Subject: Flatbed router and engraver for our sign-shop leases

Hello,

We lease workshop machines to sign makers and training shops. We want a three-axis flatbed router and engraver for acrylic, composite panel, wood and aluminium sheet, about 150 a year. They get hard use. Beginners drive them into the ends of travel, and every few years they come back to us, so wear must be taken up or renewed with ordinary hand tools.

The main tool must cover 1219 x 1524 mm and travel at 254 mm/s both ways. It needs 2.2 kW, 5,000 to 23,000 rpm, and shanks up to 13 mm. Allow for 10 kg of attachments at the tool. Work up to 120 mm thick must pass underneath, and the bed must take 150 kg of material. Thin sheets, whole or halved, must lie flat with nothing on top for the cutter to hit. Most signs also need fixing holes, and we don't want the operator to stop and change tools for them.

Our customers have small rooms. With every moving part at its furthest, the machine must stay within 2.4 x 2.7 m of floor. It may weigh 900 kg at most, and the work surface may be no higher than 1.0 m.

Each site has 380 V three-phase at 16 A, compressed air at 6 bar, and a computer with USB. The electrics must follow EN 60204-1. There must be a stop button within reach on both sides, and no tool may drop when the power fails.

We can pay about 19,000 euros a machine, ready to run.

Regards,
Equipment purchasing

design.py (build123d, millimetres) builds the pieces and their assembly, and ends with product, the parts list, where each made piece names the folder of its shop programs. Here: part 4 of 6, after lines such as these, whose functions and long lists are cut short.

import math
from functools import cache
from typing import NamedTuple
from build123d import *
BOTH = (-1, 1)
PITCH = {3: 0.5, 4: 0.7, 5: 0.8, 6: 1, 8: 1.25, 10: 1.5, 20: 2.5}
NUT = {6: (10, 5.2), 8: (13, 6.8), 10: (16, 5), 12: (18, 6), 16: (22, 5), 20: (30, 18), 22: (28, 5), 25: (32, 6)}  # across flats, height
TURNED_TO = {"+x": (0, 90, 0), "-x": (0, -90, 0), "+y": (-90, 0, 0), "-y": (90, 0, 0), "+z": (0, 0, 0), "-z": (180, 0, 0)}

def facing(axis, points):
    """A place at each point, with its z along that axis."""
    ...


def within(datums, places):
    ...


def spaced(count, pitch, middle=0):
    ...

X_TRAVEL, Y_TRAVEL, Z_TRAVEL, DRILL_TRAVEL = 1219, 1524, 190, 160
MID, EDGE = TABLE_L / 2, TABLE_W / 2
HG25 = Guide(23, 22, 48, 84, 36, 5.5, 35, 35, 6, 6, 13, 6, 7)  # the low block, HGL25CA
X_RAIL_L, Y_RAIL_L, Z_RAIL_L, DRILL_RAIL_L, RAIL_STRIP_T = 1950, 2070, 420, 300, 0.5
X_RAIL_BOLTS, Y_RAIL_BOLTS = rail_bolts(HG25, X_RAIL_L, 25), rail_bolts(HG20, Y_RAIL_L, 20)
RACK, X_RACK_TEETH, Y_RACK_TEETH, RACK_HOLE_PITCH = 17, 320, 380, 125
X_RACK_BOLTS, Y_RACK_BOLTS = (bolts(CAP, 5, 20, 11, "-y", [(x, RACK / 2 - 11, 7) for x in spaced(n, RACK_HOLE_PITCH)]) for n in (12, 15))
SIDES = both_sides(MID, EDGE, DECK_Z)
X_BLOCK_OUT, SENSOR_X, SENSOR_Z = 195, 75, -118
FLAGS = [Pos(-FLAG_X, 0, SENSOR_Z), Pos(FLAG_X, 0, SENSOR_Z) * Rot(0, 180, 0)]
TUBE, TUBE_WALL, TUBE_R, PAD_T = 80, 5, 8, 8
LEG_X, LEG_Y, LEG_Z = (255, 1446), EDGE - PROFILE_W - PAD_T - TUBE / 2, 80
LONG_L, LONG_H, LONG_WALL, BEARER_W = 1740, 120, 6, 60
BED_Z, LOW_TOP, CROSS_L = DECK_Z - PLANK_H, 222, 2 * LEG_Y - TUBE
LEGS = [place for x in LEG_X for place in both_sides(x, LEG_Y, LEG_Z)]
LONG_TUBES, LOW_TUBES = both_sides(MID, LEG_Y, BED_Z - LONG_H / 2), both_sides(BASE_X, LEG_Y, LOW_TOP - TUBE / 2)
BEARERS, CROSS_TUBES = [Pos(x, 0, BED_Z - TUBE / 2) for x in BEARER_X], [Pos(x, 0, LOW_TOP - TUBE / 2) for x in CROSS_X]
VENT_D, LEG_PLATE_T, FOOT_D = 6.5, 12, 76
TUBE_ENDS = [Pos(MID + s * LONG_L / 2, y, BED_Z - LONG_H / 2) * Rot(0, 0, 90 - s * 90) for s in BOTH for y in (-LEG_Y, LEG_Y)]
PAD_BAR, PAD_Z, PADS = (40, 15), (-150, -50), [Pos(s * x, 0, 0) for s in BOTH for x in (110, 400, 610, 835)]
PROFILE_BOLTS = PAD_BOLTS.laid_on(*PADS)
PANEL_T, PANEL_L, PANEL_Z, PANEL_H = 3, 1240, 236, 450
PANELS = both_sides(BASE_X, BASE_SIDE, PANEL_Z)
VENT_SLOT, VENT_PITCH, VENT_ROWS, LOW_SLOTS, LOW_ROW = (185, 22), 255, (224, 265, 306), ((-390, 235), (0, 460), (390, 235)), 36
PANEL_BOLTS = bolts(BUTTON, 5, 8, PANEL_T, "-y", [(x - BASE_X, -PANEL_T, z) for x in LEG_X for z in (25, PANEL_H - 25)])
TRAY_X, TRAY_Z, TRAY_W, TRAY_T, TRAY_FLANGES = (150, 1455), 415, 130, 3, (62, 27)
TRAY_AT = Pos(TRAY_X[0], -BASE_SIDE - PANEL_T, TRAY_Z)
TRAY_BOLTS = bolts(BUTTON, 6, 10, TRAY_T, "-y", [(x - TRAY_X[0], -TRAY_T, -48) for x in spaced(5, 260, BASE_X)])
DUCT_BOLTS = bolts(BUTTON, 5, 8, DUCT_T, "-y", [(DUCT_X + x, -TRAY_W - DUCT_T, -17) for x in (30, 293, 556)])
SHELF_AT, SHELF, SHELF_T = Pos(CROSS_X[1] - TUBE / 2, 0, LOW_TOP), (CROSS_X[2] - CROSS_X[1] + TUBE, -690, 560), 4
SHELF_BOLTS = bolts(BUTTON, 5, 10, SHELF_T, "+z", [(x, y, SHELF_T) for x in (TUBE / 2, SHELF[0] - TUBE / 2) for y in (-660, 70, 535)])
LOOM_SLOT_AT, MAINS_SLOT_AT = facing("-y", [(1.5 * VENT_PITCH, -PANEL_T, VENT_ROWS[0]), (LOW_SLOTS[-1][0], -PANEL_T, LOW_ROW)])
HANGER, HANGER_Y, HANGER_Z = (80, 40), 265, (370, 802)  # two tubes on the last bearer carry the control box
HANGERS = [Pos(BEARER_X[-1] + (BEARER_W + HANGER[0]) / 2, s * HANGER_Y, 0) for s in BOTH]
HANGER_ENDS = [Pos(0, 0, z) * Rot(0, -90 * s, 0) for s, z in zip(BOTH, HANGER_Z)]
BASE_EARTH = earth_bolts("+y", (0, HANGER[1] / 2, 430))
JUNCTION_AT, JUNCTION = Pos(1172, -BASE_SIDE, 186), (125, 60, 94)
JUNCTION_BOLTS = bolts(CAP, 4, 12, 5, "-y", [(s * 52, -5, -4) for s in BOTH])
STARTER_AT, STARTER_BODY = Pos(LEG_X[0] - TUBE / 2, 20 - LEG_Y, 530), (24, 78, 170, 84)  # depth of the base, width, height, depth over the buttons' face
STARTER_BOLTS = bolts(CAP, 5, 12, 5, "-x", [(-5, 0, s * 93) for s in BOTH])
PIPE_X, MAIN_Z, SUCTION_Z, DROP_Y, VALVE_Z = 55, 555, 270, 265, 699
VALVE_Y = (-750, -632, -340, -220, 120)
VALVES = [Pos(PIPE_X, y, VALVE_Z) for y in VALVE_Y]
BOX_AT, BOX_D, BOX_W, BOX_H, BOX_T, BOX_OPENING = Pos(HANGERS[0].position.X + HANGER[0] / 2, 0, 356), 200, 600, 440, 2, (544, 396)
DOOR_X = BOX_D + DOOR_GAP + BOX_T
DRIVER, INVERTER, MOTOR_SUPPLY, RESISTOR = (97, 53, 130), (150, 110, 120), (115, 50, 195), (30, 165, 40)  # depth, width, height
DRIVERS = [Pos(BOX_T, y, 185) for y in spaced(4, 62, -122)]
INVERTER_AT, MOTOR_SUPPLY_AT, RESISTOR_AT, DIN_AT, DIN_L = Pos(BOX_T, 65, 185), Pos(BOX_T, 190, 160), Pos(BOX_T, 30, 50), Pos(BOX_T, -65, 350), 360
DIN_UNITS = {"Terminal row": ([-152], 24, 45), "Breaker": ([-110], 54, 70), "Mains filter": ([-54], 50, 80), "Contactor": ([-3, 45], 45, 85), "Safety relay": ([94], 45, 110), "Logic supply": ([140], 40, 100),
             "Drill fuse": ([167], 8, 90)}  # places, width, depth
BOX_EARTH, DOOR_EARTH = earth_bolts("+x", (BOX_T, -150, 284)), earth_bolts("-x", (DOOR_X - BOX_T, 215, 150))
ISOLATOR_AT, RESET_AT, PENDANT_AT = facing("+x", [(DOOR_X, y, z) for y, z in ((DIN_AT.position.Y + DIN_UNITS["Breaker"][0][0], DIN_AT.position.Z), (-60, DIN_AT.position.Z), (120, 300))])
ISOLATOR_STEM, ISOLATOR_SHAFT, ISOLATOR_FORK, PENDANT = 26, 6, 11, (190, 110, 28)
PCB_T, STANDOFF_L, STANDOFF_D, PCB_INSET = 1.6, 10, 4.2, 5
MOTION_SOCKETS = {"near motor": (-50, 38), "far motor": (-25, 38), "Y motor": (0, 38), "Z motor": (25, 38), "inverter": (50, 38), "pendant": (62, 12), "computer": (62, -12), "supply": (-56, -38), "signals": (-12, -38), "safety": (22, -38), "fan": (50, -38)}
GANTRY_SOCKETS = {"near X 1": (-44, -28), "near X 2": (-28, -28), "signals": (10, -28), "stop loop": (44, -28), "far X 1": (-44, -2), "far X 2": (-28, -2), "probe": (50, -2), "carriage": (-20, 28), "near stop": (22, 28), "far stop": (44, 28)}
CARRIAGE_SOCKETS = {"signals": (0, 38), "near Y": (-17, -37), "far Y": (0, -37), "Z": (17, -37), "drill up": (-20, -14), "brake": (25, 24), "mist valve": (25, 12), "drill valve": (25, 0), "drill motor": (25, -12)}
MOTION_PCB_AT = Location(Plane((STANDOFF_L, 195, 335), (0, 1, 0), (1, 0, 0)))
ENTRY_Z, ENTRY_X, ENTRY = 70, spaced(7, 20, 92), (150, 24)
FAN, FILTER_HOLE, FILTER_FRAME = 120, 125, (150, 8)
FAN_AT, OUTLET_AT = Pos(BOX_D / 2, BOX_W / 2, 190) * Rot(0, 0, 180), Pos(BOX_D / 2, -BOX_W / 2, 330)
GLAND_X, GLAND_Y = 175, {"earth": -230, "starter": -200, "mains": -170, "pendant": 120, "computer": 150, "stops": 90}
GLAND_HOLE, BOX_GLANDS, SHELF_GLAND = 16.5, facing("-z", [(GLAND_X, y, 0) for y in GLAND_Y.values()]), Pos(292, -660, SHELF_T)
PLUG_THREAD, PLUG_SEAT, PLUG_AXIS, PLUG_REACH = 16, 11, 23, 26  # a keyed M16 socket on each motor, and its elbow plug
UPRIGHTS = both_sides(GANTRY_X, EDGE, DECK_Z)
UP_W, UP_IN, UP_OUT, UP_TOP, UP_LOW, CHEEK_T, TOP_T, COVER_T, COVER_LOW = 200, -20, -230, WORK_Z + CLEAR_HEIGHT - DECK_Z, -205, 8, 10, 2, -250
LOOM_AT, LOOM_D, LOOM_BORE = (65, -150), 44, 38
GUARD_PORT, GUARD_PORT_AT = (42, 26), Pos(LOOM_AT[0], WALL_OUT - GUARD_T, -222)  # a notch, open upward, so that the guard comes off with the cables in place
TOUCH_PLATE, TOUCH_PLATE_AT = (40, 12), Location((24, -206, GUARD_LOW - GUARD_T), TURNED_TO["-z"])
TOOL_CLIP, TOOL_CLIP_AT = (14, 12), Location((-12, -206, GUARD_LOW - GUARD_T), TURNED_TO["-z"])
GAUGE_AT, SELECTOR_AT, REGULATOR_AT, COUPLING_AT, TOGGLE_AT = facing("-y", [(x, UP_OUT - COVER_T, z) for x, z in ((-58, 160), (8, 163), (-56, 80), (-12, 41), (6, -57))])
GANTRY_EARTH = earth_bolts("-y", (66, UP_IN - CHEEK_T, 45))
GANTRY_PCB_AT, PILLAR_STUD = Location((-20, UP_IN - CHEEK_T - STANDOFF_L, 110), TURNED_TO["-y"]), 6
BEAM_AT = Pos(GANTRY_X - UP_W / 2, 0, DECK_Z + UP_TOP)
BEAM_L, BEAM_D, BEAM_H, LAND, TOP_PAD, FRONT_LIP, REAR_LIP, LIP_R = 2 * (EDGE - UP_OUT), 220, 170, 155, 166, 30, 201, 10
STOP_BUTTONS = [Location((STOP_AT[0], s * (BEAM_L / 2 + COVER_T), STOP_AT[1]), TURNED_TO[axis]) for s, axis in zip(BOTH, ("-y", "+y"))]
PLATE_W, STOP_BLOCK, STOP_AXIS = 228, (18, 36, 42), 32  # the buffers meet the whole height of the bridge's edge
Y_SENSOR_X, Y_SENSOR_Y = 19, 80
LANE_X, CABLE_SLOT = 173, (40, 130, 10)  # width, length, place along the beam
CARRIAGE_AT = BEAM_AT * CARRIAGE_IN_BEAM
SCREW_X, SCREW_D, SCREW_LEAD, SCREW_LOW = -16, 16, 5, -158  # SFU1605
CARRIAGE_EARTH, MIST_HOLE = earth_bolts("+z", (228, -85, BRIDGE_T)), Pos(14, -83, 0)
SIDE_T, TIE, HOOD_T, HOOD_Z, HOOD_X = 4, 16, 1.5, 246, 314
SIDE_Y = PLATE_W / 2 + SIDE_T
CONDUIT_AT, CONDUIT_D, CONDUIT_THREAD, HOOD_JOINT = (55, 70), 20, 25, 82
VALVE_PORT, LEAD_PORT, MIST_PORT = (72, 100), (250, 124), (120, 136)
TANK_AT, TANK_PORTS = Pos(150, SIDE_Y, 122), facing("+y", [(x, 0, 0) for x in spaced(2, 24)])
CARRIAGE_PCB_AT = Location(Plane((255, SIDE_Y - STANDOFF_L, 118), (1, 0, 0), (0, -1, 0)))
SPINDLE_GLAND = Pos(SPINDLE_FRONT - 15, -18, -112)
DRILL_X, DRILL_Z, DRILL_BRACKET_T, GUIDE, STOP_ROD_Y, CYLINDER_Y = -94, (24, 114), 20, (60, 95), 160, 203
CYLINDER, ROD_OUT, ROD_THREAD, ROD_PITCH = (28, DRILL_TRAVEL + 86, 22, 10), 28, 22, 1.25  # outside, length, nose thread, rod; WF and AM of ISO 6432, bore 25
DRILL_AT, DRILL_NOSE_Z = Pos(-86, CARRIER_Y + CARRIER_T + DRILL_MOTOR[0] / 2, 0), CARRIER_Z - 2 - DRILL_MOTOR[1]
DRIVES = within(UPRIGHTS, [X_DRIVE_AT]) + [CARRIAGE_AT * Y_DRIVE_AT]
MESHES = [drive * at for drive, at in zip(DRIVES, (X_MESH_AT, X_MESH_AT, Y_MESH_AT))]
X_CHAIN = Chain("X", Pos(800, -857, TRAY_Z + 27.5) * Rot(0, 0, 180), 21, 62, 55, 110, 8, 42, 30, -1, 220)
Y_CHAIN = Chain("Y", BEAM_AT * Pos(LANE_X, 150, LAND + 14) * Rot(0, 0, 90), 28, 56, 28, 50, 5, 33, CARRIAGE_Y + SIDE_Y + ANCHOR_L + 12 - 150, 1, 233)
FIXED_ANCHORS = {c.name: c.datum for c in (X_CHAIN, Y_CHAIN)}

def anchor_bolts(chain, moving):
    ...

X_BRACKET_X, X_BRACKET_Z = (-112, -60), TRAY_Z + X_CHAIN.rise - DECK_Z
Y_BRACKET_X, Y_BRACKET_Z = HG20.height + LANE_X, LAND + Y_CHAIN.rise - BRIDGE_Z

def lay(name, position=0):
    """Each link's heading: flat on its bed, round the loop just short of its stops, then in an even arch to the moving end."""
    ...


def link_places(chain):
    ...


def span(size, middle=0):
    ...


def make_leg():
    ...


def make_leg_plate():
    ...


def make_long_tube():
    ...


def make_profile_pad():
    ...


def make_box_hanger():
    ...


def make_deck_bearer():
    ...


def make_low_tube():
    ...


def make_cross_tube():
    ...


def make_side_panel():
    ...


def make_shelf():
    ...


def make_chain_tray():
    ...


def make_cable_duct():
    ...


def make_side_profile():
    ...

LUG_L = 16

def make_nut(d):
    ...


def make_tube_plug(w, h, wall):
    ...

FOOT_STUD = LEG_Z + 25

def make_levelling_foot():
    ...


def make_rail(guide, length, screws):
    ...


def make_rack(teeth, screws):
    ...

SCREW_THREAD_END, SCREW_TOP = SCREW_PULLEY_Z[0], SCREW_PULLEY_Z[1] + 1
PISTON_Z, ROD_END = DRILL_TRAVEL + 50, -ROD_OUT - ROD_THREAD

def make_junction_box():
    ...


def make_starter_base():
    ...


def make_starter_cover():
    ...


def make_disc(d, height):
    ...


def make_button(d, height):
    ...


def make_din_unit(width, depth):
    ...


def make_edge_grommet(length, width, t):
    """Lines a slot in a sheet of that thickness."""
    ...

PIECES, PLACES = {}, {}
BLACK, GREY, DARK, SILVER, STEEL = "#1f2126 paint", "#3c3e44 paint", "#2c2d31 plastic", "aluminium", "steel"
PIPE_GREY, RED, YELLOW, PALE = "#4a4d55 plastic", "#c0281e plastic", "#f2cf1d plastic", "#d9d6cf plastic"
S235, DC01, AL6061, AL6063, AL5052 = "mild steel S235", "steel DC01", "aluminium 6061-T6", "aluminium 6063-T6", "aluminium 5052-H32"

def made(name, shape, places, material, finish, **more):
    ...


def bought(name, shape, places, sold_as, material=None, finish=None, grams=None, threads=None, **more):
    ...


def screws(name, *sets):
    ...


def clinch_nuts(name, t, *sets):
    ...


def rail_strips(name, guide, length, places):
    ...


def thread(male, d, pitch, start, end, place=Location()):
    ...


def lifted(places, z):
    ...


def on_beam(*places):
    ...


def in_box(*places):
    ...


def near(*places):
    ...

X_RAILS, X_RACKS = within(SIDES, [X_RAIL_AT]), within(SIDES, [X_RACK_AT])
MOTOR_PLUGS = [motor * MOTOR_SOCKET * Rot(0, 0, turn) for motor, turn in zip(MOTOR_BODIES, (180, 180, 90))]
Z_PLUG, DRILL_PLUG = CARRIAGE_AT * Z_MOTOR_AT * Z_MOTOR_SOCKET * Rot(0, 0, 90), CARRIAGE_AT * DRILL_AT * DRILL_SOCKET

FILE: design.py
STOPS, GLANDS = on_beam(*STOP_BUTTONS), in_box(*BOX_GLANDS) + [SHELF_AT * SHELF_GLAND]
LARGE_FITTINGS, SMALL_FITTINGS = near(GAUGE_AT, SELECTOR_AT, REGULATOR_AT) + STOPS, near(COUPLING_AT, TOGGLE_AT)
EARTH_BOLTS = [BOX_EARTH.laid_on(BOX_AT), DOOR_EARTH.laid_on(BOX_AT), BASE_EARTH.laid_on(HANGERS[0]), GANTRY_EARTH.laid_on(UPRIGHTS[0]), CARRIAGE_EARTH.laid_on(CARRIAGE_AT)]
EARTHS = [s.places[0] * Rot(0, 0, turn) for s, turn in zip(EARTH_BOLTS, (-90, 180, 90, -90, 90))]
END_STOPS = within(SIDES, FLAGS)
ELBOWS = [Location(Plane((PIPE_X, y, z), along, up)) for y, z, along, up in ((VALVE_Y[0], MAIN_Z, (0, 1, 0), (0, 0, 1)), (DROP_Y, MAIN_Z, (0, -1, 0), (0, 0, -1)), (DROP_Y, SUCTION_Z, (1, 0, 0), (0, 0, 1)))]
X_GUIDE, Y_GUIDE, Z_GUIDE = "linear guide HGL25CA", "linear guide HGH20CA", "linear guide HGH15CA"
AXIS_MOTOR, Z_MOTOR = "stepper motor NEMA 34, 4.5 N m, 6 A, 70 V", "stepper motor NEMA 23, 1.9 N m, 3 A, 70 V, with 24 V power-off brake"
SPINDLE, DRILL = "spindle motor 2.2 kW 380 V, 5000 to 23000 rpm, air-cooled, ER20", "drilling and engraving spindle motor 300 W 70 V with built-in driver, 12000 rpm, ER11"
AIR_CYLINDER, BALL_VALVE, STARTER = f"air cylinder ISO 6432, 25 x {DRILL_TRAVEL}, with throttles, a pilot check valve and a magnetic switch 24 V, PNP", "PVC ball valve 40", "enclosed motor starter 380 V 6.3 A with overload trip"
X_CHAIN_NAME, Y_CHAIN_NAME = "cable chain, closed, 94 x 50, R90, with strain-relief combs", "cable chain, closed, 40 x 23, R100, with strain-relief combs"
BALL_SCREW, THRUST_BEARING, GAUGE, REGULATOR = f"ball screw SFU1605 x {SCREW_TOP - SCREW_LOW}, machined end", "angular-contact bearing 7001", "pressure gauge 50, 0 to 10 bar", "air regulator G1/4, 0.5 to 8 bar"
DIN_NAMES = {"Logic supply": "fused power supply 380 V to 24 V, 100 W", "Safety relay": "safety relay 24 V, two channels, manual reset, feedback loop, instant and 3 s delayed contacts",
             "Contactor": "contactor 3-pole 380 V 18 A, coil 24 V, with mirror contact", "Mains filter": "mains filter 3-phase 380 V 16 A",
             "Breaker": "lockable isolator and circuit breaker 3-pole 16 A, with door shaft", "Terminal row": "terminal blocks 4 mm2 with earth terminal",
             "Drill fuse": "fuse terminal with through and earth levels, ceramic fuse 5 x 20, 6.3 A slow, 125 V DC"}


def din_unit(name):
    places, width, depth = DIN_UNITS[name]
    return bought(name, make_din_unit(width, depth), in_box(*[DIN_AT * Pos(0, y, 0) for y in places]), DIN_NAMES[name], "PA6", PALE, round(width * depth / 10))


# ================================================================ cables
def route(body, datum, points, d):
    """A cable's points along straight runs, with bends of 3.2 diameters."""
    points = [(datum * Pos(p)).position for p in points]
    ways = [(b - a).normalized() for a, b in zip(points, points[1:])]
    rows = [(points[0], ways[0])]
    for p, a, b in zip(points[1:], ways, ways[1:]):
        back = 3.2 * d * math.tan(math.radians(a.get_angle(b)) / 2)
        rows += [(p - a * back, a), (p + b * back, b)]
    return [[body, [round(v, 2) for v in p], [round(v, 3) for v in way]] for p, way in rows + [(points[-1], ways[-1])]]


def through_chain(chain, offset, rise=0):
    return [[f"{chain.name} link {k + 1}", [round(v, 2) for v in (place * Pos(chain.pitch / 2, offset, rise)).position], [round(v, 3) for v in Plane(place).x_dir]] for k, place in enumerate(link_places(chain))]


LOOM = {"near motor": 7, "far motor": 7, "Y motor": 7, "Z motor": 7, "spindle": 9, "signals": 8, "drill": 6, "air": 6}  # diameters, in their order across the X chain
X_LANES = dict(zip(LOOM, spaced(len(LOOM), 11.4)))
BUNDLE = {"near motor": (-5, 13.5), "far motor": (-5, -13.5), "Y motor": (5, -13.5), "Z motor": (5, 13.5), "spindle": (-5, -4.5), "signals": (5, 4.5), "drill": (5, -4.5), "air": (-5, 4.5)}
Y_LANES = {"Y motor": (15.5, 4), "Z motor": (15.5, -4), "spindle": (5, 0), "signals": (-5.5, 0), "drill": (-15.5, -4), "air": (-15.5, 4)}
SLOT_LANES, SLOT_LEVEL = spaced(len(LOOM), 20, 1242), PANEL_Z + VENT_ROWS[0]
SUPPLY_LOW, SUPPLY_HIGH = span(MOTOR_SUPPLY[2], MOTOR_SUPPLY_AT.position.Z)
DIN_LOW, DIN_HIGH = span(88, DIN_AT.position.Z)


def cable(d, *runs, finish="black rubber"):
    return {"d": d, "finish": finish, "through": [row for run in runs for row in run]}

def to_upright(name):
    """From the control box over the shelf, through the side panel, the duct and the X chain."""
    k, d, box = list(LOOM).index(name), LOOM[name], BOX_AT.position
    x, z, lane = SLOT_LANES[k], SLOT_LEVEL, X_CHAIN.datum.position.Y - X_LANES[name]
    if name == "air":
        u, v, _ = GLANDS[-1].position
        start = [(1520, -900, 3), (u, -800, 3), (u, v, 3), (u, v, z - 110), (x, -700, z - 60), (x, -700, z)]
    else:
        entry, side, bed = ENTRY_X[k], -338 - 10 * k, LOW_TOP + SHELF_T + d / 2
        if k < 5:
            unit, size = (DRIVERS[k].position, DRIVER) if k < 4 else (INVERTER_AT.position, INVERTER)
            inside = [(entry, unit.Y, unit.Z - size[2] / 2)]
        elif name == "signals":
            inside = motion_plug("signals", entry - STANDOFF_L)[::-1]
        else:
            inside = [(50, din("Drill fuse"), DIN_LOW), (50, din("Drill fuse"), 286), (entry, 142, 286)]
        start = [box + p for p in inside + [(entry, inside[-1][1], ENTRY_Z), (entry, side, ENTRY_Z)]]
        start += [(1750, side, box.Z + ENTRY_Z), (1500, side, bed), (x, side, bed), (x, side - 70, bed), (x, -660, z)]
    return route("frame", Location(), start + [(x, lane, z), (1060, lane, z), (940, lane, X_CHAIN.datum.position.Z), (830, lane, X_CHAIN.datum.position.Z)], d) + through_chain(X_CHAIN, X_LANES[name])


def into_upright(name, then):
    """Out under the drive wall and through the guard's notch."""
    y, z = X_CHAIN.datum.position.Y + EDGE - X_LANES[name], X_BRACKET_Z + X_CHAIN.height / 2
    u, v = BUNDLE[name]
    x, level = LOOM_AT[0] + u, GUARD_PORT_AT.position.Z + v
    return route("gantry", UPRIGHTS[0], [(-100, y, z), (-52, y, z), (10, y, level), (x, y, level)] + then(x, LOOM_AT[1] + v, level), LOOM[name])


def up_the_upright(name, then):
    return into_upright(name, lambda x, y, level: [(x, y, level)] + then(x, y))


def into_beam(name):
    level = UP_TOP + 60 - BUNDLE[name][1]
    return lambda x, y: [(x, y, level), (x, 200, level)]


def to_carriage(name, then):
    """Along the beam, up through its slot, through the Y chain and the carriage's far side."""
    d, (u, v), (offset, up) = LOOM[name], BUNDLE[name], Y_LANES[name]
    x, level, bed, z = LANE_X - offset, 60 - v, LAND + 14 + up, Y_BRACKET_Z + Y_CHAIN.height / 2 - up
    rise = [(UP_W / 2 + LOOM_AT[0] + u, -400, level), (UP_W / 2 + LOOM_AT[0] + u, -250, level), (LANE_X - 0.8 * offset, -90, level), (LANE_X - 0.8 * offset, 30, bed), (x, 80, bed), (x, 140, bed)]
    lane = Y_BRACKET_X - offset
    return route("gantry", BEAM_AT, rise, d) + through_chain(Y_CHAIN, offset, up) + route("carriage", CARRIAGE_AT, [(lane, SIDE_Y + 40, z)] + then(lane, z), d)


def to_drill(start, z, y, d):
    """Out through the carriage's far side, and down in a loop that pays out the drill's stroke."""
    x, _, end = plug_end(DRILL_PLUG, CARRIAGE_AT)[-1]
    return (route("carriage", CARRIAGE_AT, start + [(37, 80, z), (37, y, z), (4, y, 90), (4, y, 0)], d)
            + route("drill slide", CARRIAGE_AT, [(4, y, -100), (4, y, -150), (x, y, -150), (x, y, end)], d))


def lug_end(k):
    """The last two points of an earth wire."""
    return [tuple((EARTHS[k] * Pos(x, 0, 2)).position) for x in (LUG_L + 14, LUG_L)]


def plug_end(place, datum):
    """The last two points of a motor's cable, seen from that datum."""
    return [tuple((datum.inverse() * place * Pos(PLUG_REACH + out, 0, PLUG_AXIS)).position) for out in (90, 0)]


def plug(board, sockets, name, out):
    """The last two points of a lead that comes square onto a socket from so far out."""
    return [tuple((board * Pos(*sockets[name], z)).position) for z in (out, PCB_T + 10)]


def motion_plug(name, out=50):
    return plug(MOTION_PCB_AT, MOTION_SOCKETS, name, out)


def gantry_plug(name, out=50):
    return plug(GANTRY_PCB_AT, GANTRY_SOCKETS, name, out)


def carriage_plug(name, out=45):
    return plug(CARRIAGE_PCB_AT, CARRIAGE_SOCKETS, name, out)


def lead(body, datum, points, d=4, **more):
    return cable(d, route(body, datum, points, d), **more)


def through_beam(name, u, v, level, far_end):
    """From the gantry board up through the near bush, and along the beam to the far end."""
    x, y = LOOM_AT[0] + u, LOOM_AT[1] + v
    return cable(4, route("gantry", UPRIGHTS[0], gantry_plug(name, 60)[::-1] + [(x, y, 160), (x, y, level), (x, 200, level)], 4), route("gantry", UPRIGHTS[1], [(-x, 200, level)] + far_end(-x, y), 4))


def din(name, k=0):
    return DIN_AT.position.Y + DIN_UNITS[name][0][k]


def box_leads():
    """Inside the control box; the leads to the door hang in a loop, long enough to lay it on the floor."""
    def wire(points, d=4):
        return lead("frame", BOX_AT, points, d)

    def under(x, a, b, level, end, d=4):
        return wire([(x, a, DIN_LOW), (x, a, level), (x, b, level), (x, b, end)], d)

    def from_board(name, out, level, y):
        x, v, _ = motion_plug(name, out)[0]
        return wire(motion_plug(name, out)[::-1] + [(x, v, level), (x, y, level), (x, y, DIN_LOW)], 3)

    relay, supply, inverter_top = din("Safety relay"), MOTOR_SUPPLY_AT.position.Y, INVERTER_AT.position.Z + INVERTER[2] / 2
    over = ((14, din("Terminal row"), din("Breaker") - 10), (22, din("Breaker"), din("Mains filter") - 10), (30, din("Mains filter") + 10, din("Contactor") - 8), (22, din("Contactor") + 8, din("Contactor", 1) - 8),
            (40, din("Mains filter"), din("Logic supply")), (46, relay - 12, din("Contactor")), (54, relay - 6, din("Contactor", 1)), (50, relay + 10, din("Logic supply") + 8))
    reset, pendant, handset = RESET_AT.position, GLAND_Y["pendant"], DOOR_X + PENDANT[2] / 2
    return [
        *[wire([(x, a, DIN_HIGH), (x, a, DIN_HIGH + 24), (x, b, DIN_HIGH + 24), (x, b, DIN_HIGH)]) for x, a, b in over],
        under(52, din("Mains filter"), 22, 282, inverter_top), under(30, din("Contactor", 1), supply - 10, 280, SUPPLY_HIGH), under(62, relay - 14, relay + 30, 268, inverter_top, 3),
        *[wire([(62, supply - 15 + 8 * k, SUPPLY_LOW), (62, supply - 15 + 8 * k, 42 - 6 * k), (62, at.position.Y + 15, 42 - 6 * k), (62, at.position.Y + 15, at.position.Z - DRIVER[2] / 2)]) for k, at in enumerate(DRIVERS[::-1])],
        wire([(90, 205, SUPPLY_LOW), (90, 205, 42), (90, 132, 42), (90, 132, DIN_HIGH + 24), (50, din("Drill fuse"), DIN_HIGH + 24), (50, din("Drill fuse"), DIN_HIGH)]),
        wire([(20, 100, INVERTER_AT.position.Z - INVERTER[2] / 2), (20, 100, RESISTOR_AT.position.Z + RESISTOR[2] / 2)]),
        *[wire(motion_plug(name, 110 + 8 * k)[::-1] + [(120 + 8 * k, 110, 292), (120 + 8 * k, at.position.Y + 50, 292), (80, at.position.Y, 292), (80, at.position.Y, at.position.Z + DRIVER[2] / 2)])
          for k, (name, at) in enumerate(zip(LOOM, DRIVERS))],
        wire(motion_plug("inverter", 146)[::-1] + [(156, 100, 280), (110, 100, 280), (110, 100, inverter_top)]),
        from_board("supply", 48, 274, din("Logic supply") + 8), from_board("safety", 62, 272, relay + 15), from_board("signals", 34, 270, relay + 8),
        wire(motion_plug("fan", 60)[::-1] + [(70, 275, 297), (70, 275, FAN_AT.position.Z + FILTER_HOLE / 2 - 0.5)], 3),
        cable(3, route("frame", BOX_AT, [reset - (36, 0, 0), reset - (52, 0, 0), (154, -20, 330), (192, 40, 300), (192, 240, 300), (192, 240, 270)], 3),
              route("frame", BOX_AT, [(192, 240, 200), (192, 240, 170), (150, 240, 170), (150, 240, 410), (72, relay, 418), (72, relay, DIN_HIGH)], 3)),
        cable(6, route("frame", BOX_AT, motion_plug("pendant", GLAND_X - STANDOFF_L)[::-1] + [(GLAND_X, pendant, 347), (GLAND_X, pendant, -300), (handset, pendant, -300), (handset, pendant, -270)], 6),
              route("frame", BOX_AT, [(handset, pendant, -15), (handset, pendant, PENDANT_AT.position.Z - PENDANT[0] / 2)], 6)),
    ]


def cables():
    blue, earth, world, box, far = "blue plastic", "#9acd32 plastic", Location(), BOX_AT.position, BUNDLE["far motor"]
    gland = {name: box + (GLAND_X, y, 0) for name, y in GLAND_Y.items()}
    drill_y, starter_x, starter_z = DRILL_AT.position.Y, STARTER_AT.position.X - STARTER_BODY[0] / 2, span(STARTER_BODY[2], STARTER_AT.position.Z)
    # The conduit's arch is over 200 longer than the straight way, and rises and falls with the slide.
    conduit = [*route("carriage", CARRIAGE_AT, [(*CONDUIT_AT, HOOD_Z), (*CONDUIT_AT, HOOD_Z + 20)], CONDUIT_D),
               *route("slide", CARRIAGE_AT, [(*CONDUIT_AT, 298), (*CONDUIT_AT, 364), (-46, -32, 364), (-96, 88, 150), (-96, 88, -70), (-216, 88, -70)], CONDUIT_D)[1:-1],
               *[["slide", list((CARRIAGE_AT * Pos(p)).position), way] for p, way in (((-216, 50, -48), (-0.2, -0.9, 0.4)), ((-216, 4, -50), (0, -0.9, -0.4)), ((-214, -18, -96), (0, 0, -1)))]]
    tank, mist = [(TANK_AT * place).position for place in TANK_PORTS], MIST_HOLE.position
    terminal, starter_y = din("Terminal row"), STARTER_AT.position.Y + 22
    runs = [
        cable(7, to_upright("near motor"), up_the_upright("near motor", lambda x, y: [(x, y, -10), (-66, -119, -10), plug_end(MOTOR_PLUGS[0], UPRIGHTS[0])[-1]])),
        cable(7, to_upright("far motor"), up_the_upright("far motor", into_beam("far motor")),
              route("gantry", UPRIGHTS[1], [(-LOOM_AT[0] - far[0], y, z) for y, z in ((200, UP_TOP + 60 - far[1]), (LOOM_AT[1], UP_TOP + 60 - far[1]), (LOOM_AT[1], 60))] + plug_end(MOTOR_PLUGS[1], UPRIGHTS[1]), 7)),
        cable(7, to_upright("Y motor"), up_the_upright("Y motor", into_beam("Y motor")), to_carriage("Y motor", lambda x, z: [(x, 30, z)] + plug_end(MOTOR_PLUGS[2], CARRIAGE_AT))),
        cable(7, to_upright("Z motor"), up_the_upright("Z motor", into_beam("Z motor")), to_carriage("Z motor", lambda x, z: [(x, 20, z), (120, -52, z)] + plug_end(Z_PLUG, CARRIAGE_AT))),
        cable(9, to_upright("spindle"), up_the_upright("spindle", into_beam("spindle")), to_carriage("spindle", lambda x, z: [(x, CONDUIT_AT[1], z), (CONDUIT_AT[0], CONDUIT_AT[1], z), (*CONDUIT_AT, HOOD_Z)]), conduit[1:],
              [["slide", list((CARRIAGE_AT * SPINDLE_GLAND).position), (0, 0, -1)]]),
        cable(CONDUIT_D, conduit),
        cable(6, to_upright("drill"), up_the_upright("drill", into_beam("drill")), to_carriage("drill", lambda x, z: [(x, 72, z), (170, 72, 153), (120, 72, 153)]), to_drill([(100, 80, 153)], 153, drill_y - 2, 6)),
        cable(8, to_upright("signals"), up_the_upright("signals", lambda x, y: [(x, y, 20)] + gantry_plug("signals", 70))),
        lead("gantry", UPRIGHTS[0], gantry_plug("signals", 30)[::-1] + gantry_plug("stop loop", 30)),
        cable(8, route("gantry", UPRIGHTS[0], gantry_plug("carriage", 70)[::-1] + [(LOOM_AT[0] + 5, LOOM_AT[1] + 4.5, 138)] + into_beam("signals")(LOOM_AT[0] + 5, LOOM_AT[1] + 4.5), 8),
              to_carriage("signals", lambda x, z: [(x, 40, z)] + carriage_plug("signals", 68))),
        cable(6, to_upright("air"), up_the_upright("air", lambda x, y: [(x, y, 30), (-56, -160, 80), (-56, UP_OUT + 30, 80)]), finish=blue),
        cable(6, route("gantry", UPRIGHTS[0], [(8, UP_OUT + 22, 163), (8, -170, 163), (LOOM_AT[0] - 5, LOOM_AT[1] + 4.5, 163)] + into_beam("air")(LOOM_AT[0] - 5, LOOM_AT[1] + 4.5), 6),
              to_carriage("air", lambda x, z: [(x, 30, z), (105, 30, 170), (105, PLATE_W / 2 - 26, 170)]), finish=blue),
        lead("gantry", UPRIGHTS[0], [(-50, UP_OUT + 30, 84), (-50, -180, 84), (4, -180, 158), (4, UP_OUT + 22, 158)], finish=blue),
        lead("gantry", UPRIGHTS[0], [(-60, UP_OUT + 30, 84), (-60, -180, 84), (-60, -180, 160), (-60, UP_OUT + 20, 160)], finish=blue),
        lead("gantry", UPRIGHTS[0], [(-56, UP_OUT + 30, 73), (-56, -186, 73), (-40, -186, 30), (6, -198, -10), (6, -198, -57), (6, UP_OUT + 16, -57)], finish=blue),
        # stop buttons and X switches to the gantry board
        lead("gantry", UPRIGHTS[0], gantry_plug("near stop")[::-1] + [(LOOM_AT[0] - 14, LOOM_AT[1] - 3, 160), (LOOM_AT[0] - 14, LOOM_AT[1] - 3, 230), (22, -150, 286), (22, UP_OUT + 38, 286)]),
        through_beam("far stop", 14, -3, 240, lambda x, y: [(x, 0, 240), (-22, -120, 286), (-22, UP_OUT + 38, 286)]),
        *[lead("gantry", UPRIGHTS[0], [(s * SENSOR_X, -113, SENSOR_Z), (s * SENSOR_X, -130, SENSOR_Z), (s * SENSOR_X, -130, 20)] + gantry_plug(name)) for s, name in zip(BOTH, ("near X 1", "near X 2"))],
        *[through_beam(name, -14 * s, 3, 232, lambda x, y: [(x, y, 232), (x, y, 120), (s * SENSOR_X, -130, 20), (s * SENSOR_X, -130, SENSOR_Z), (s * SENSOR_X, -113, SENSOR_Z)]) for s, name in zip(BOTH, ("far X 1", "far X 2"))],
        # touch plate and tool clip: two cores from the gantry board through the cover, down to the coil, and from the coil to each
        lead("gantry", UPRIGHTS[0], gantry_plug("probe", 60)[::-1] + [(-12, -150, 41), (-12, UP_OUT + 10, 41)]),
        lead("gantry", UPRIGHTS[0], [(-12, UP_OUT - 24, 41), (-12, UP_OUT - 44, 41), (62, UP_OUT - 44, 6), (88, UP_OUT - 22, -60), (88, UP_OUT - 22, -162)], 6, finish="#77797f plastic"),
        cable(9, [["gantry", list((UPRIGHTS[0] * Pos(p)).position), way] for p, way in (((42, UP_OUT - 24, -382), (-0.3, 0, -1)), ((20, UP_OUT + 12, -385), (-0.1, 0.2, 1)), (TOUCH_PLATE_AT.position - (0, 0, TOUCH_PLATE[1]), (0, 0, 1)))], finish="#77797f plastic"),
        cable(3, [["gantry", list((UPRIGHTS[0] * Pos(p)).position), way] for p, way in (((42, UP_OUT - 24, -382), (-0.3, 0, -1)), ((14, UP_OUT + 16, -380), (-0.2, 0.2, 1)), (TOOL_CLIP_AT.position - (0, 0, TOOL_CLIP[1]), (0, 0, 1)))], finish="#77797f plastic"),
        # carriage board to switches, valves, brake and drilling head
        *[lead("carriage", CARRIAGE_AT, [(49, s * Y_SENSOR_Y, 39), (49, s * Y_SENSOR_Y, 60), (80, s * 100, 60), (205, s * 100, 60)] + carriage_plug(name, out)) for s, name, out in zip(BOTH, ("near Y", "far Y"), (150, 55))],
        lead("carriage", CARRIAGE_AT, [(21, -47, 32), (38, -47, 32), (38, -70, 56), (38, -70, 216), (120, -66, 216), (272, 20, 140)] + carriage_plug("Z", 88)),
        lead("carriage", CARRIAGE_AT, [(DRILL_X + 17.5, CYLINDER_Y, z) for z in (DRILL_Z[1] + PISTON_Z - 21, 270)] + [(45, 176, 156), (45, 60, 156), (130, 56, 162), (235, 56, 162)] + carriage_plug("drill up", 52), 3),
        lead("carriage", CARRIAGE_AT, [(87.5, -20, 35), (99, -20, 35), (99, -20, 155), (240, 20, 155)] + carriage_plug("brake", 60), 3),
        lead("carriage", CARRIAGE_AT, [(116, 102, 195), (150, 102, 195), (150, 80, 165), (215, 70, 125)] + carriage_plug("drill valve", 38), 3),
        lead("carriage", CARRIAGE_AT, [(107, -134, 90), (160, -134, 90), (172, -134, 44), (222, -134, 22), (LEAD_PORT[0], -140, 60), (LEAD_PORT[0], -140, LEAD_PORT[1]), (LEAD_PORT[0], -20, LEAD_PORT[1])] + carriage_plug("mist valve", 70), 6),
        lead("carriage", CARRIAGE_AT, [(94, 100, 160), (70, 100, 160), (70, 60, 185), (72, -60, 185), (72, -90, VALVE_PORT[1]), (72, -135, VALVE_PORT[1]), (85, -135, VALVE_PORT[1])], finish=blue),
        *[lead("carriage", CARRIAGE_AT, [(94, 100, z), (x, 100, z), (x, 100, 150), (x, 180, 150), (-40, CYLINDER_Y, DRILL_Z[1] + up), (DRILL_X + 15, CYLINDER_Y, DRILL_Z[1] + up)], finish=blue)
          for x, z, up in ((59, 177, 12), (51, 185, CYLINDER[1] - 12))],
        # mist: valve to tank, tank to each nozzle
        lead("carriage", CARRIAGE_AT, [(107, -136, MIST_PORT[1]), (MIST_PORT[0], -136, MIST_PORT[1]), (MIST_PORT[0], -96, MIST_PORT[1]), (tank[0].X, -60, 190), (tank[0].X, 92, 190), (tank[0].X, 92, tank[0].Z), tank[0] - (0, 12, 0)], finish=blue),
        lead("carriage", CARRIAGE_AT, [tank[1] - (0, 12, 0), (tank[1].X, 92, tank[1].Z), (tank[1].X, 92, 180), (tank[1].X, mist.Y, 180), (mist.X, mist.Y, 180), (mist.X, mist.Y, -16), (mist.X, -120, -16), (0, -120, -16)]),
        lead("carriage", CARRIAGE_AT, [(124, 148, 122), (95, 148, 122), (60, 239, 60), (-86, 239, 60)]),
        cable(3, to_drill(carriage_plug("drill motor", 35)[::-1] + [(215, 80, 106), (180, 80, 146)], 146, drill_y + 3, 3)),
        # earth: terminals to box, door and base; the earth cores of the near X and the Y motor's cable go on to gantry and carriage
        lead("frame", world, [box + (12, terminal + 6, z) for z in (DIN_LOW, 284)] + lug_end(0), 3, finish=earth),
        cable(3, route("frame", BOX_AT, [(26, terminal, DIN_HIGH), (26, terminal, 428), (142, 228, 428), (142, 228, 50), (175, 222, 50)], 3), route("frame", world, [box + (192, 215, 80)] + lug_end(1), 3), finish=earth),
        lead("frame", world, [box + p for p in ((20, terminal - 7, DIN_LOW), (20, terminal - 7, 286), (GLAND_X, GLAND_Y["earth"], 286))] + [gland["earth"] - (0, 0, 50), (HANGERS[0].position.X, -243, box.Z - 50)] + lug_end(2), 4, finish=earth),
        lead("gantry", world, [(UPRIGHTS[0] * Pos(p)).position for p in ((43, -112, -190), (56, -112, -190), (56, -112, 12))] + lug_end(3), 3, finish=earth),
        lead("carriage", world, [(CARRIAGE_AT * Pos(p)).position for p in ((197.5, -36, 32), (228, -36, 32))] + lug_end(4), 3, finish=earth),
        # mains: floor, junction box, control box, starter, blower; the thinner floor cable goes on to the workshop's extractor
        lead("frame", world, [(1500, -885, 7), (1330, -800, 7), (1140, -740, 7), (1140, -811, 90), (1140, -811, 139)], 14),
        lead("frame", world, [(1510, -870, 5), (1340, -775, 5), (1200, -740, 5), (1200, -811, 90), (1200, -811, 139)], 10),
        lead("frame", world, [(1202, -811, 232), (1202, -811, 272), (1202, -700, 272), (1290, -560, 231), (1486, -520, 231), (1750, -350, 205), gland["mains"] - (0, 0, 110), gland["mains"] + (0, 0, 272)]
             + [box + (35, GLAND_Y["mains"], z) for z in (272, DIN_LOW)], 10),
        lead("frame", world, [box + (26, terminal + 4, z) for z in (DIN_LOW, 276)] + [gland["starter"] + (0, 0, 276), gland["starter"] - (0, 0, 100), (1750, -390, 205), (1486, -560, 230), (1300, -600, 230), (700, -690, 660), (300, -635, 660)]
             + [(starter_x, -635, 660), (starter_x, starter_y, 660), (starter_x, starter_y, starter_z[1])], 8),
        lead("frame", world, [(starter_x, starter_y, starter_z[0]), (starter_x, starter_y, 400), (starter_x, -660, 380), (330, -660, 236), (1000, 100, 236), (1245, 200, 505), (1245, DROP_Y + 30, 505)], 8),
        # corner stop buttons: four cores from the safety relay, and on from button to button round the table
        lead("frame", world, [box + (72, din("Safety relay") - 4, z) for z in (DIN_LOW, 262)]
             + [gland["stops"] + (0, 0, 262), gland["stops"] - (0, 0, 86), (1920, 90, 270), (1920, 450, 270), (1890, 600, 755), (1890, 684, 755), (1926, 684, 755)], 5),
        *[lead("frame", world, [(x, s * 696, z) for x, z in ((1926, 755), (1880, 755), (1800, 718), (150, 718), (75, 755), (34, 755))], 5) for s in BOTH],
        lead("frame", world, [(34, 684, 755), (140, 684, 755), (140, -684, 755), (34, -684, 755)], 5),
        # USB to the computer
        lead("frame", world, [box + p for p in plug(MOTION_PCB_AT * Pos(0, 0, 6), MOTION_SOCKETS, "computer", GLAND_X - STANDOFF_L - 6)[::-1]]
             + [gland["computer"] + (0, 0, 323), gland["computer"] - (0, 0, box.Z - 2.5), (1250, -650, 2.5), (1340, -755, 2.5), (1515, -858, 2.5)], 5),
    ]
    return runs + box_leads()


# ================================================================ order of assembly
def each(name, *numbers):
    return [f"{name}-{k}" for k in numbers or range(1, len(PLACES[name]) + 1)]


def share(name, k, parts):
    """The k-th of so many equal shares of a piece's copies."""
    count = len(PLACES[name]) // parts
    return each(name, *range(k * count + 1, (k + 1) * count + 1))


def way_of(way):
    return [round(v, 4) for v in (Plane(Location((0, 0, 0), TURNED_TO[way])).z_dir if isinstance(way, str) else way)]


def put(copies, way="+z", travel=150):
    return [{"put": each(copies) if isinstance(copies, str) and copies in PLACES else [copies] if isinstance(copies, str) else copies, "from": way_of(way), "travel": travel}]


def axial(*names, travel=120, way=1):
    """Each copy comes in along its own z, as a screw does."""
    steps = []
    for copies in names:
        ways = {}
        for copy in each(copies) if isinstance(copies, str) else copies:
            name, number = copy.rsplit("-", 1)
            ways.setdefault(tuple(way_of(Plane(PLACES[name][int(number) - 1]).z_dir * way)), []).append(copy)
        steps += [step for direction, same in ways.items() for step in put(same, direction, travel)]
    return steps


def screw_in(*names):
    return [step for copies in names for step in axial(copies, travel=int(PIECES[copies if isinstance(copies, str) else copies[0].rsplit("-", 1)[0]]["bought"].rsplit("x", 1)[1]) + 12)]


def aside(name, *steps):
    return [{"group": name, "steps": [step for some in steps for step in some]}]


def sideways(name, travel=150):
    return put(share(name, 0, 2), "-y", travel) + put(share(name, 1, 2), "+y", travel)


def earthed(k):
    return axial(each("Earth lug", k), travel=20) + screw_in(each("Earth screw", k))


def transmission(k):
    def of(name):
        return share(name, k, 3)

    out = Plane(DRIVES[k]).z_dir
    bearing = [each("Bearing inner ring", 2 * k + n) + each("Bearing outer ring", 2 * k + n) for n in (1, 2)]
    mesh = Plane(MESHES[k]).x_dir
    return (aside(f"motor {k + 1}", put(of("Motor body") + of("Motor shaft"), out), put(of("Motor pulley"), out, 40), screw_in(of("Motor pulley screw")))
            + aside(f"transmission {k + 1}", put(of("Drive housing"), out), put(bearing[0], out, 80), put(of("Outer spacer") + of("Inner spacer"), out, 80), put(bearing[1], out, 30), put(of("Bearing retainer"), out, 20),
                    screw_in(of("Retainer screw")), put(of("Pinion shaft"), -out, 130), put(f"@motor {k + 1}", -out, 60), put(of("Motor washer"), out, 45), put(of("Motor screw"), out, 45), put(of("Motor nut"), -out, 85),
                    put(of("Mesh rod"), mesh, 30), put(of("Mesh nut")[:1], mesh, 40), put(of("Mesh block"), mesh, 40), put(of("Mesh nut")[1:], mesh, 20))
            + put(f"@transmission {k + 1}", out, 180) + put(of("Mesh block screw"), out, 130) + put(of("Housing screw"), out, 150) + put(of("Pulley spacer"), out, 100) + put(of("Large pulley"), out, 100)
            + put(of("Shaft washer"), out, 60) + put(of("Shaft nut"), out, 60) + screw_in(of("Large pulley screw")) + [{"put": of("Drive belt"), "in_place": "wound"}] + axial(of("Motor plug"), travel=12))


def chain_order(c):
    return [{"put": [copy], "in_place": "opened"} for copy in each(f"{c.name} chain link")]


def order():
    steps = [
        aside("base", put("Leg"), put("Leg plate", "-z", 30), put("Low tube", "-z", 260), put("Cross tube", "-z", 260), put("Long tube"), put("Deck bearer"), sideways("Profile pad", 20), put("Box hanger", "+x", 20)),
        put("@base"), put(each("Tube plug", 1, 2), "-x", 30), put(each("Tube plug", 3, 4), "+x", 30), put(each("Hanger plug", 1, 3), "-z", 30), put(each("Hanger plug", 2, 4), "+z", 30),
        aside("foot 1", put(each("Levelling foot", 1)), put(each("Foot nut", 1))), aside("foot 2", put(each("Levelling foot", 2)), put(each("Foot nut", 2))),
        aside("foot 3", put(each("Levelling foot", 3)), put(each("Foot nut", 3))), aside("foot 4", put(each("Levelling foot", 4)), put(each("Foot nut", 4))), *[put(f"@foot {k}", "-z", 50) for k in (1, 2, 3, 4)],
        aside("shelf", put("Shelf"), put("Gland-7"), put("Gland nut-7", "-z", 20)), put("@shelf", "+z", 60), screw_in("Shelf screw"),
        aside("entry side", put("Box entry side"), axial("Entry nut", travel=10)), aside("fan side", put("Box fan side"), axial("Fan nut", travel=10)),
        aside("box front", put("Box front"), axial("Front nut", travel=10)),
        aside("box case", put("Box shell"), axial("Box nut", ["Earth nut-1"], travel=10), put("Motion standoff", "-x", 20), put("@entry side", "-y", 20), put("@fan side", "+y", 20), put("@box front", "+x", 20)),
        put("@box case", "+x", 260), screw_in("Box screw"), put("Cable entry", "-y", 20), screw_in("Entry screw"), put(each("Gland", *range(1, 7)), "-z", 20),
        [{"put": [copy], "path": [[0, 0, 30], [60, 0, 0]]} for copy in each("Gland nut", *range(1, 7))], put("Fan", "+y", 60), put("Outlet filter", "-y", 30), screw_in("Fan screw"),
        *[put(name, "+x", 220) for name in ("Stepper driver", "Inverter", "Motor supply", "Braking resistor", "Motion board", "DIN rail")], put("Module screw", "+x", 220), screw_in("Motion board screw", "DIN rail screw"),
        earthed(1), earthed(3), *[put(each(name) + each("Isolator shaft") * (name == "Breaker"), "+x", 220) for name in DIN_UNITS],
        aside("door", put("Box door"), axial(["Earth nut-2"], travel=10), earthed(2), put("Door seal", "-x", 30), put("Door spacer", "-x", 20), put(["Isolator-1", "Reset button-1"], "+x"), put("Door nut", "-x")),
        put("@door", "+x"), screw_in("Door screw"), put("Pendant", "+x", 30),
        aside("near panel", put("Side panel-1"), axial("Tray nut", "Loom grommet", "Mains grommet", travel=15)), aside("tray", put("Chain tray"), axial("Duct nut", travel=10)),
        put("@near panel", "-y"), put("Side panel-2", "+y"), screw_in("Panel screw"), put("Junction box", "-y"), screw_in("Junction screw"),
        put(["Starter base-1", "Starter cover-1", "Start button-1", "Starter stop-1"], "-x"), screw_in("Starter screw"), put("@tray", "-y"), screw_in("Tray screw"),
        put("X fixed anchor"), screw_in("X fixed anchor screw"), put("Cable duct", "-y", 140), screw_in("Duct screw"),
        sideways("Side profile"), axial("Profile screw", travel=130), sideways("X rack", 60), screw_in("X rack screw"), put("X rail"), screw_in("X rail screw"), put("X rail strip"), sideways("Limit flag", 90), sideways("End stop", 90), screw_in("Flag screw"),
        put(each("X block", 1, 4), "-x", 800), put(each("X block", 2, 3), "+x", 950), axial("X buffer", travel=30),
        *[aside(f"dead stop {k}", put(each("Dead stop screw", k)), axial(each("Dead stop nut", k), travel=30, way=-1), put(each("Dead stop", k), -Plane(PLACES["Dead stop nut"][k - 1]).z_dir, 30))
          + put(f"@dead stop {k}", "-y" if k < 3 else "+y", 30) for k in (1, 2, 3, 4)], screw_in("Dead stop fixing"),
        put("Edge plank"), screw_in("Edge screw"), put("Wide plank"), put("Narrow plank", "+x", 2100), put("Clamp strip", "-x", 1750), screw_in("Plank screw"),
        put("Zone gasket", "-z", 40), put("Zone plate", "-z", 40), screw_in("Zone screw"),
        aside("pipework", put("Manifold"), *[put(each("Saddle", k), "+y", 950) for k in (1, 2, 3, 4)], put("Elbow-1", "-y", 60), put("Elbow-2", "+y", 60), put("Reducer"), put("Riser"),
              *[put([f"Valve body-{k}", f"Valve handle-{k}"]) for k in range(1, len(VALVES) + 1)], put("Nipple"), put("Short pipe-1", "-z", 60), put("Elbow-3", "-z", 60)),
        put("@pipework", "-z", 100), put("Suction pipe", "+x", 60), put("Vacuum filter", "+x", 60), put("Short pipe-2", "+x", 60), [{"put": ["Blower-1"], "path": [[60, 0, 0], [0, 0, 15], [180, 0, 0], [0, 160, 0], [750, 0, 0]]}],
        screw_in("Blower screw"), axial("Blower nut", travel=30),
        put("End gasket-2", "+x"), put("Rear strip", "+x"), put(["Near profile cap-1", "Far profile cap-1"], "+x"), put("End gasket-1", "-x"), put("End plate", "+z", 160), screw_in("Plank end screw", "Profile end screw"),
        axial("Corner disc", "Corner button"), axial(each("Corner nut", 2, 3), travel=60, way=-1),
        [{"put": [copy], "path": [[40, 0, 0], [0, 0, -75], [-300, 0, 0]]} for copy in each("Corner nut", 1, 4)],
        *[put(each("T-nut", *numbers), "+x", 1800) for numbers in ((1, 2, 11, 12), (3, 4, 9, 10), (5, 6, 7, 8))],
        *[put(each("Base board", k)) for k in (1, 2, 3, 4)], put("Spoilboard-1"), put("Spoilboard-2"), axial("Board washer", travel=20), screw_in("Board screw"), put(["Long edge bracket-1", "Short edge bracket-1"]), screw_in("Bracket screw"),
        *[aside(f"upright {k + 1}", put(share("Foot plate", k, 2)), put(share("Drive wall", k, 2), "-z"), put(share("Cheek", k, 2), "+z", 420), put(share("Upright web", k, 2), "+z", 220), put(share("Upright top", k, 2)),
                put(share("Striker", k, 2), "-z", 100), *[put("Beam dowel")] * (k == 0)) for k in (0, 1)],
        aside("X chain end", put("X chain bracket"), put("X moving anchor"), screw_in("X moving anchor screw")),
        put("@upright 1", "-y", 150), put("@upright 2", "+y", 150), screw_in("X block screw"), put("@X chain end", "-z", 60), screw_in("X chain bracket screw"), chain_order(X_CHAIN),
        put("Beam"), put("Beam washer", "-z", 430), put("Beam screw", "-z", 430), put("Loom bush", "-z", 60), axial("Gantry pillar", travel=20), put("Gantry board", "-y", 220), screw_in("Gantry board screw"),
        earthed(4), axial("X switch", "X switch nut"), transmission(0), transmission(1),
        sideways("Left foot cover"), sideways("Right foot cover"), screw_in("Foot cover screw", "Skirt screw"),
        axial("Y rail"), screw_in("Y rail screw"), axial("Y rail strip"), put("Y rack"), screw_in("Y rack screw"), put(each("Y block", 2, 4), "-y", 700), put(each("Y block", 1, 3), "-y", 600), screw_in("Y flag"),
        axial("Rail end"), screw_in("Rail end screw"), put("Stop block"), screw_in("Stop block screw"), axial("Y buffer", travel=30), put("Y fixed anchor"), screw_in("Y fixed anchor screw"),
        put("Bridge"), screw_in(each("Y block screw", *range(9, 17))), axial("Y switch", "Y switch nut"), earthed(5), transmission(2),
        aside("Z motor", put(["Z motor body-1", "Z motor shaft-1"]), put("Z pulley"), screw_in("Z pulley screw")),
        aside("Z screw", put(["Ball screw-1", "Ball nut-1"]), put("Nut block", "-z", 90), screw_in("Ball nut screw")),
        aside("Z drive", put("Z bearing housing"), *[put([f"Thrust inner ring-{k}", f"Thrust outer ring-{k}"]) for k in (1, 2)], put("Z motor plate"), screw_in("Z plate screw"), put("@Z screw", "-z", 90), put("Z collar"), put("Z screw nut"),
              put("Z screw pulley"), screw_in("Z screw pulley screw"), put("@Z motor", "-z", 60), put("Z motor washer", "+z", 40), put("Z motor screw", "+z", 40), put("Z motor nut", "-z", 120), [{"put": ["Z belt-1"], "in_place": "wound"}]),
        aside("carriage", put("Carriage plate"), put("@Z drive", "+x", 60), screw_in("Z housing screw"), axial("Z switch", "Z switch nut", "Z motor plug"), put("Z belt guard", "-x", 40), screw_in("Z guard screw", "Plate spare screw"),
              put("Z stop-1", "-x", 30), screw_in(each("Z stop screw", 1, 2)), axial("Z buffer", travel=30)),
        put("@carriage", "-x"), screw_in(each("Y block screw", *range(1, 9)), "Bridge screw"), put("Z rail", "-x"), screw_in("Z rail screw"), put("Z rail strip", "-x"), put(each("Z block", 1, 3), "+z", 380), put(each("Z block", 2, 4), "+z", 250),
        aside("slide", put("Slide plate"), put(each("Z stop", 2, 3), "+x", 30), screw_in(each("Z stop screw", 3, 4, 5, 6), "Z flag")), put("@slide", "-x"), screw_in("Z block screw", "Nut block screw"), put("Hose post"),
        aside("far side", put("Far carriage side"), put("Carriage standoff", "+y", 20), put("Carriage board", "-y", 30), screw_in("Carriage board screw"), put("Air valve-2", "-y", 40), screw_in(each("Air valve screw", 3, 4)),
              axial("Drill grommet", travel=15), put("Mist tank", "+y", 30), screw_in("Tank screw"), put("Tie bar", "-y", 20), screw_in(share("Tie screw", 1, 2)), put("Y chain bracket", "+y", 20), screw_in("Y chain bracket screw"), put("Y moving anchor"), screw_in("Y moving anchor screw")),
        put("@far side", "+y", 260), put("Near carriage side", "-y"), put("Grommet", "-y", 20), screw_in(share("Tie screw", 0, 2), "Side screw"),
        aside("hood front", put("Hood front"), put("Conduit gland"), put("Conduit nut", "-z", 20)), put("@hood front"), put("Hood", (0.7, 0, 0.7)), screw_in("Hood screw"), chain_order(Y_CHAIN),
        put("Air valve-1", "-y", 60), screw_in(each("Air valve screw", 1, 2)), put("Valve cover", "-y", 60), screw_in("Valve cover screw", "Valve cover face screw"), put("Near nozzle", "-y", 30), screw_in(each("Nozzle screw", 1, 2)),
        aside("drill slide", put("Drill carrier"), put(["Drill motor-1", "Drill shaft-1"], "+y", 20), screw_in("Drill motor screw"), put("Feed lug"), screw_in("Feed lug screw"), put("Stop rod", "+z", 30),
              put("Drill bit", "-z", 25), put("Lock ring", "-z", 90), put("Depth nose", "-z", 80), axial("Drill plug", travel=12)),
        aside("drilling head", put("Drill guide"), put(["Cylinder-1", "Piston rod-1", "Drill switch-1"], "+z", 60), put("Rod nut", "-z", 70), put("Coupler", "-z", 70), put("Coupler nut", "-z", 30),
              put("Drill bracket", "-y", 30), screw_in("Drill guide screw"), put("Drill rail", "+y", 30), screw_in("Drill rail screw"), put("Drill rail strip", "+y", 30), put("Drill block-1"), put("Drill block-2"),
              put("@drill slide", "-z", 340), screw_in("Drill block screw"), put("Stop nut-1"), put("Stop nut-2")),
        put("@drilling head", "+y"), screw_in("Drill bracket screw"),
        put("Hose arm block"), screw_in("Hose arm screw"), put("Hose arm", "+y", 30), put("Hose arm nut", "+y", 280), put("Far nozzle", "+y", 30), screw_in(each("Nozzle screw", 3, 4)),
        aside("spindle", put(["Spindle body-1", "Spindle nose-1", "Spindle shaft-1"]), put("Cutter", "-z", 30), put("Spindle plate", "+x"), screw_in("Spindle screw"), put("Adjuster rod"), put("Adjuster nut-1"), put("Adjuster block"), put("Adjuster nut-2")),
        put("@spindle", "-x"), axial("Spindle plate washer"), screw_in("Spindle plate screw", "Adjuster screw"),
        aside("air panel", put("Near upright cover"), put(["Gauge-1", "Gauge dial-1"], "-y"), put(["Regulator-1", "Regulator knob-1"], "-y"), put(["Selector-1", "Lead gland-1", "Toggle-1"], "-y"), put("Tag", "-y", 2),
              put(each("Panel nut", 1, 2, 3) + each("Small panel nut"), "+y", 40), axial("Clip nut", "Spare nut", travel=10), put("Coiled lead", "-y", 30), screw_in("Clip screw", "Spare screw")),
        aside("near guard", put("Near belt guard"), put("Near guard back", "+y", 20), put("Guard grommet", "+z", 60)), aside("far guard", put("Far belt guard"), put("Far guard back", "-y", 20)),
        put("@near guard", "-z", 70), put("@far guard", "-z", 70), screw_in("Guard screw"), put(["Touch plate-1", "Tool clip-1"], "-z", 30),
        put("@air panel", "-y"), put("Far upright cover", "+y"), screw_in("Cover screw"),
        *[aside(f"beam end {k}", put(each("Beam cover", k)), axial(each("Stop disc", k), each("Stop button", k)), axial(each("Panel nut", 3 + k), way=-1)) + put(f"@beam end {k}", way) for k, way in ((1, "-y"), (2, "+y"))],
        screw_in("Beam cover screw"), put("Backing sheet", "-x", 1900), put("Work sheet", "-x", 1200),
    ]
    return [step for some in steps for step in some]


# ================================================================ motion
def hinge(name, on, place, **more):
    return {"name": name, "type": "hinge", "on": on, "moves": name, "at": list(place.position), "axis": way_of(Plane(place).z_dir), **more}

def bends(chain, position=0):
    headings = [0] + lay(chain.name, position)
    return [b - a for a, b in zip(headings, headings[1:])]


def chain_joints(chain, ground):
    bodies = [ground] + [f"{chain.name} link {k + 1}" for k in range(chain.links)]
    return [hinge(body, on, place * Rot(90, 0, 0), range=[-bend, chain.bend - bend], limp=True) for on, body, place, bend in zip(bodies, bodies[1:], link_places(chain), bends(chain))]


def traverse(start, end, seconds, **others):
    count = max(1, math.ceil(max(abs(b - a) for a, b in zip(start, end)) / 12))
    steps = []
    for k in range(1, count + 1):
        x, y = (round(a + (b - a) * k / count, 2) for a, b in zip(start, end))
        move = {"X": x, "Y": y, **{name: a + (b - a) * k / count for name, (a, b) in others.items()}}
        for chain, position in ((X_CHAIN, x), (Y_CHAIN, y)):
            move |= {f"{chain.name} link {n + 1}": round(now - drawn, 4) for n, (now, drawn) in enumerate(zip(bends(chain, position), bends(chain)))}
        steps.append({"move": move, "seconds": seconds / count, "steady": True})
    return steps


if __name__ == "__main__":
    assembly = Compound(children=[
        *made("Leg", make_leg(), LEGS, S235, BLACK),  # Leg
        *made("Leg plate", make_leg_plate(), LEGS, S235, BLACK, threads=[thread(False, 20, PITCH[20], -LEG_PLATE_T, 0)]),  # Leg plate
        *made("Long tube", make_long_tube(), LONG_TUBES, S235, BLACK),  # Long tube
        *made("Profile pad", make_profile_pad(), within(SIDES, PADS), S235, BLACK),  # Profile pad
        *made("Box hanger", make_box_hanger(), HANGERS, S235, BLACK),  # Box hanger
        *bought("Tube plug", make_tube_plug(TUBE, LONG_H, LONG_WALL), TUBE_ENDS, "ribbed tube plug 120 x 80", "HDPE", DARK),  # Tube plug
        *bought("Hanger plug", make_tube_plug(*HANGER[::-1], TUBE_WALL), within(HANGERS, HANGER_ENDS), "ribbed tube plug 80 x 40", "HDPE", DARK),  # Hanger plug
        *made("Deck bearer", make_deck_bearer(), BEARERS, S235, BLACK),  # Deck bearer
        *made("Low tube", make_low_tube(), LOW_TUBES, S235, BLACK),  # Low tube
        *made("Cross tube", make_cross_tube(), CROSS_TUBES, S235, BLACK),  # Cross tube
        *bought("Levelling foot", make_levelling_foot(), lifted(LEGS, -LEG_Z), "levelling foot 76, M20", STEEL, "blackened steel", 650, [thread(True, 20, 2.5, 28, FOOT_STUD)]),  # Levelling foot
        *bought("Foot nut", make_nut(20), lifted(LEGS, -LEG_PLATE_T - NUT[20][1]), "ISO4032 M20"),  # Foot nut
        *made("Side panel", make_side_panel(), PANELS, S235, BLACK),  # Side panel
        *screws("Panel screw", PANEL_BOLTS.laid_on(*PANELS)),  # Panel screw
        *clinch_nuts("Tray nut", PANEL_T, TRAY_BOLTS.laid_on(TRAY_AT)),  # Tray nut
        *bought("Loom grommet", make_edge_grommet(*VENT_SLOT, PANEL_T), [PANELS[0] * LOOM_SLOT_AT], "edge grommet strip for 3 sheet, 400", "rubber", "black rubber"),  # Loom grommet
        *bought("Mains grommet", make_edge_grommet(LOW_SLOTS[-1][1], VENT_SLOT[1], PANEL_T), [PANELS[0] * MAINS_SLOT_AT], "edge grommet strip for 3 sheet, 500", "rubber", "black rubber"),  # Mains grommet
        *clinch_nuts("Duct nut", TRAY_T, DUCT_BOLTS.laid_on(TRAY_AT), anchor_bolts(X_CHAIN, False).laid_on(FIXED_ANCHORS["X"])),  # Duct nut
        *made("Shelf", make_shelf(), [SHELF_AT], S235, BLACK),  # Shelf
        *screws("Shelf screw", SHELF_BOLTS.laid_on(SHELF_AT)),  # Shelf screw
        *made("Chain tray", make_chain_tray(), [TRAY_AT], S235, BLACK),  # Chain tray
        *screws("Tray screw", TRAY_BOLTS.laid_on(TRAY_AT)),  # Tray screw
        *made("Cable duct", make_cable_duct(), [TRAY_AT], DC01, BLACK),  # Cable duct
        *screws("Duct screw", DUCT_BOLTS.laid_on(TRAY_AT)),  # Duct screw
        *bought("Junction box", make_junction_box(), [JUNCTION_AT], "junction box 125 x 94 x 60, IP55, with 380 V terminals, membrane grommets and cable clamps", "ABS", "#d5d8dc plastic", 260),  # Junction box
        *screws("Junction screw", JUNCTION_BOLTS.laid_on(JUNCTION_AT)),  # Junction screw
        *bought("Starter base", make_starter_base(), [STARTER_AT], STARTER, "ABS", DARK, 450),  # Starter base
        *bought("Starter cover", make_starter_cover(), [STARTER_AT], STARTER, "ABS", "#b9b4ac plastic", 200),  # Starter cover
        *bought("Start button", make_disc(26, 3), within([STARTER_AT], facing("-x", [(-STARTER_BODY[3], 0, 5)])), STARTER, "ABS", "#14575a plastic", 5),  # Start button
        *bought("Starter stop", make_button(38, 12), within([STARTER_AT], facing("-x", [(-STARTER_BODY[3], 0, -47)])), STARTER, "ABS", RED, 10),  # Starter stop
        *screws("Starter screw", STARTER_BOLTS.laid_on(STARTER_AT)),  # Starter screw
        *made("Side profile", make_side_profile(), SIDES, AL6063, BLACK),  # Side profile
        *screws("Profile screw", PROFILE_BOLTS.laid_on(*SIDES)),  # Profile screw
        *bought("X rail", make_rail(HG25, X_RAIL_L, X_RAIL_BOLTS), X_RAILS, X_GUIDE, STEEL, "chrome"),  # X rail
        *screws("X rail screw", X_RAIL_BOLTS.laid_on(*X_RAILS)),  # X rail screw
        *rail_strips("X rail strip", HG25, X_RAIL_L, X_RAILS),  # X rail strip
        *bought("X rack", make_rack(X_RACK_TEETH, X_RACK_BOLTS), X_RACKS, "rack module 1.5, 17 x 17 x 1508, hardened and ground", "steel C45", "blackened steel"),  # X rack
        *screws("X rack screw", X_RACK_BOLTS.laid_on(*X_RACKS)),  # X rack screw
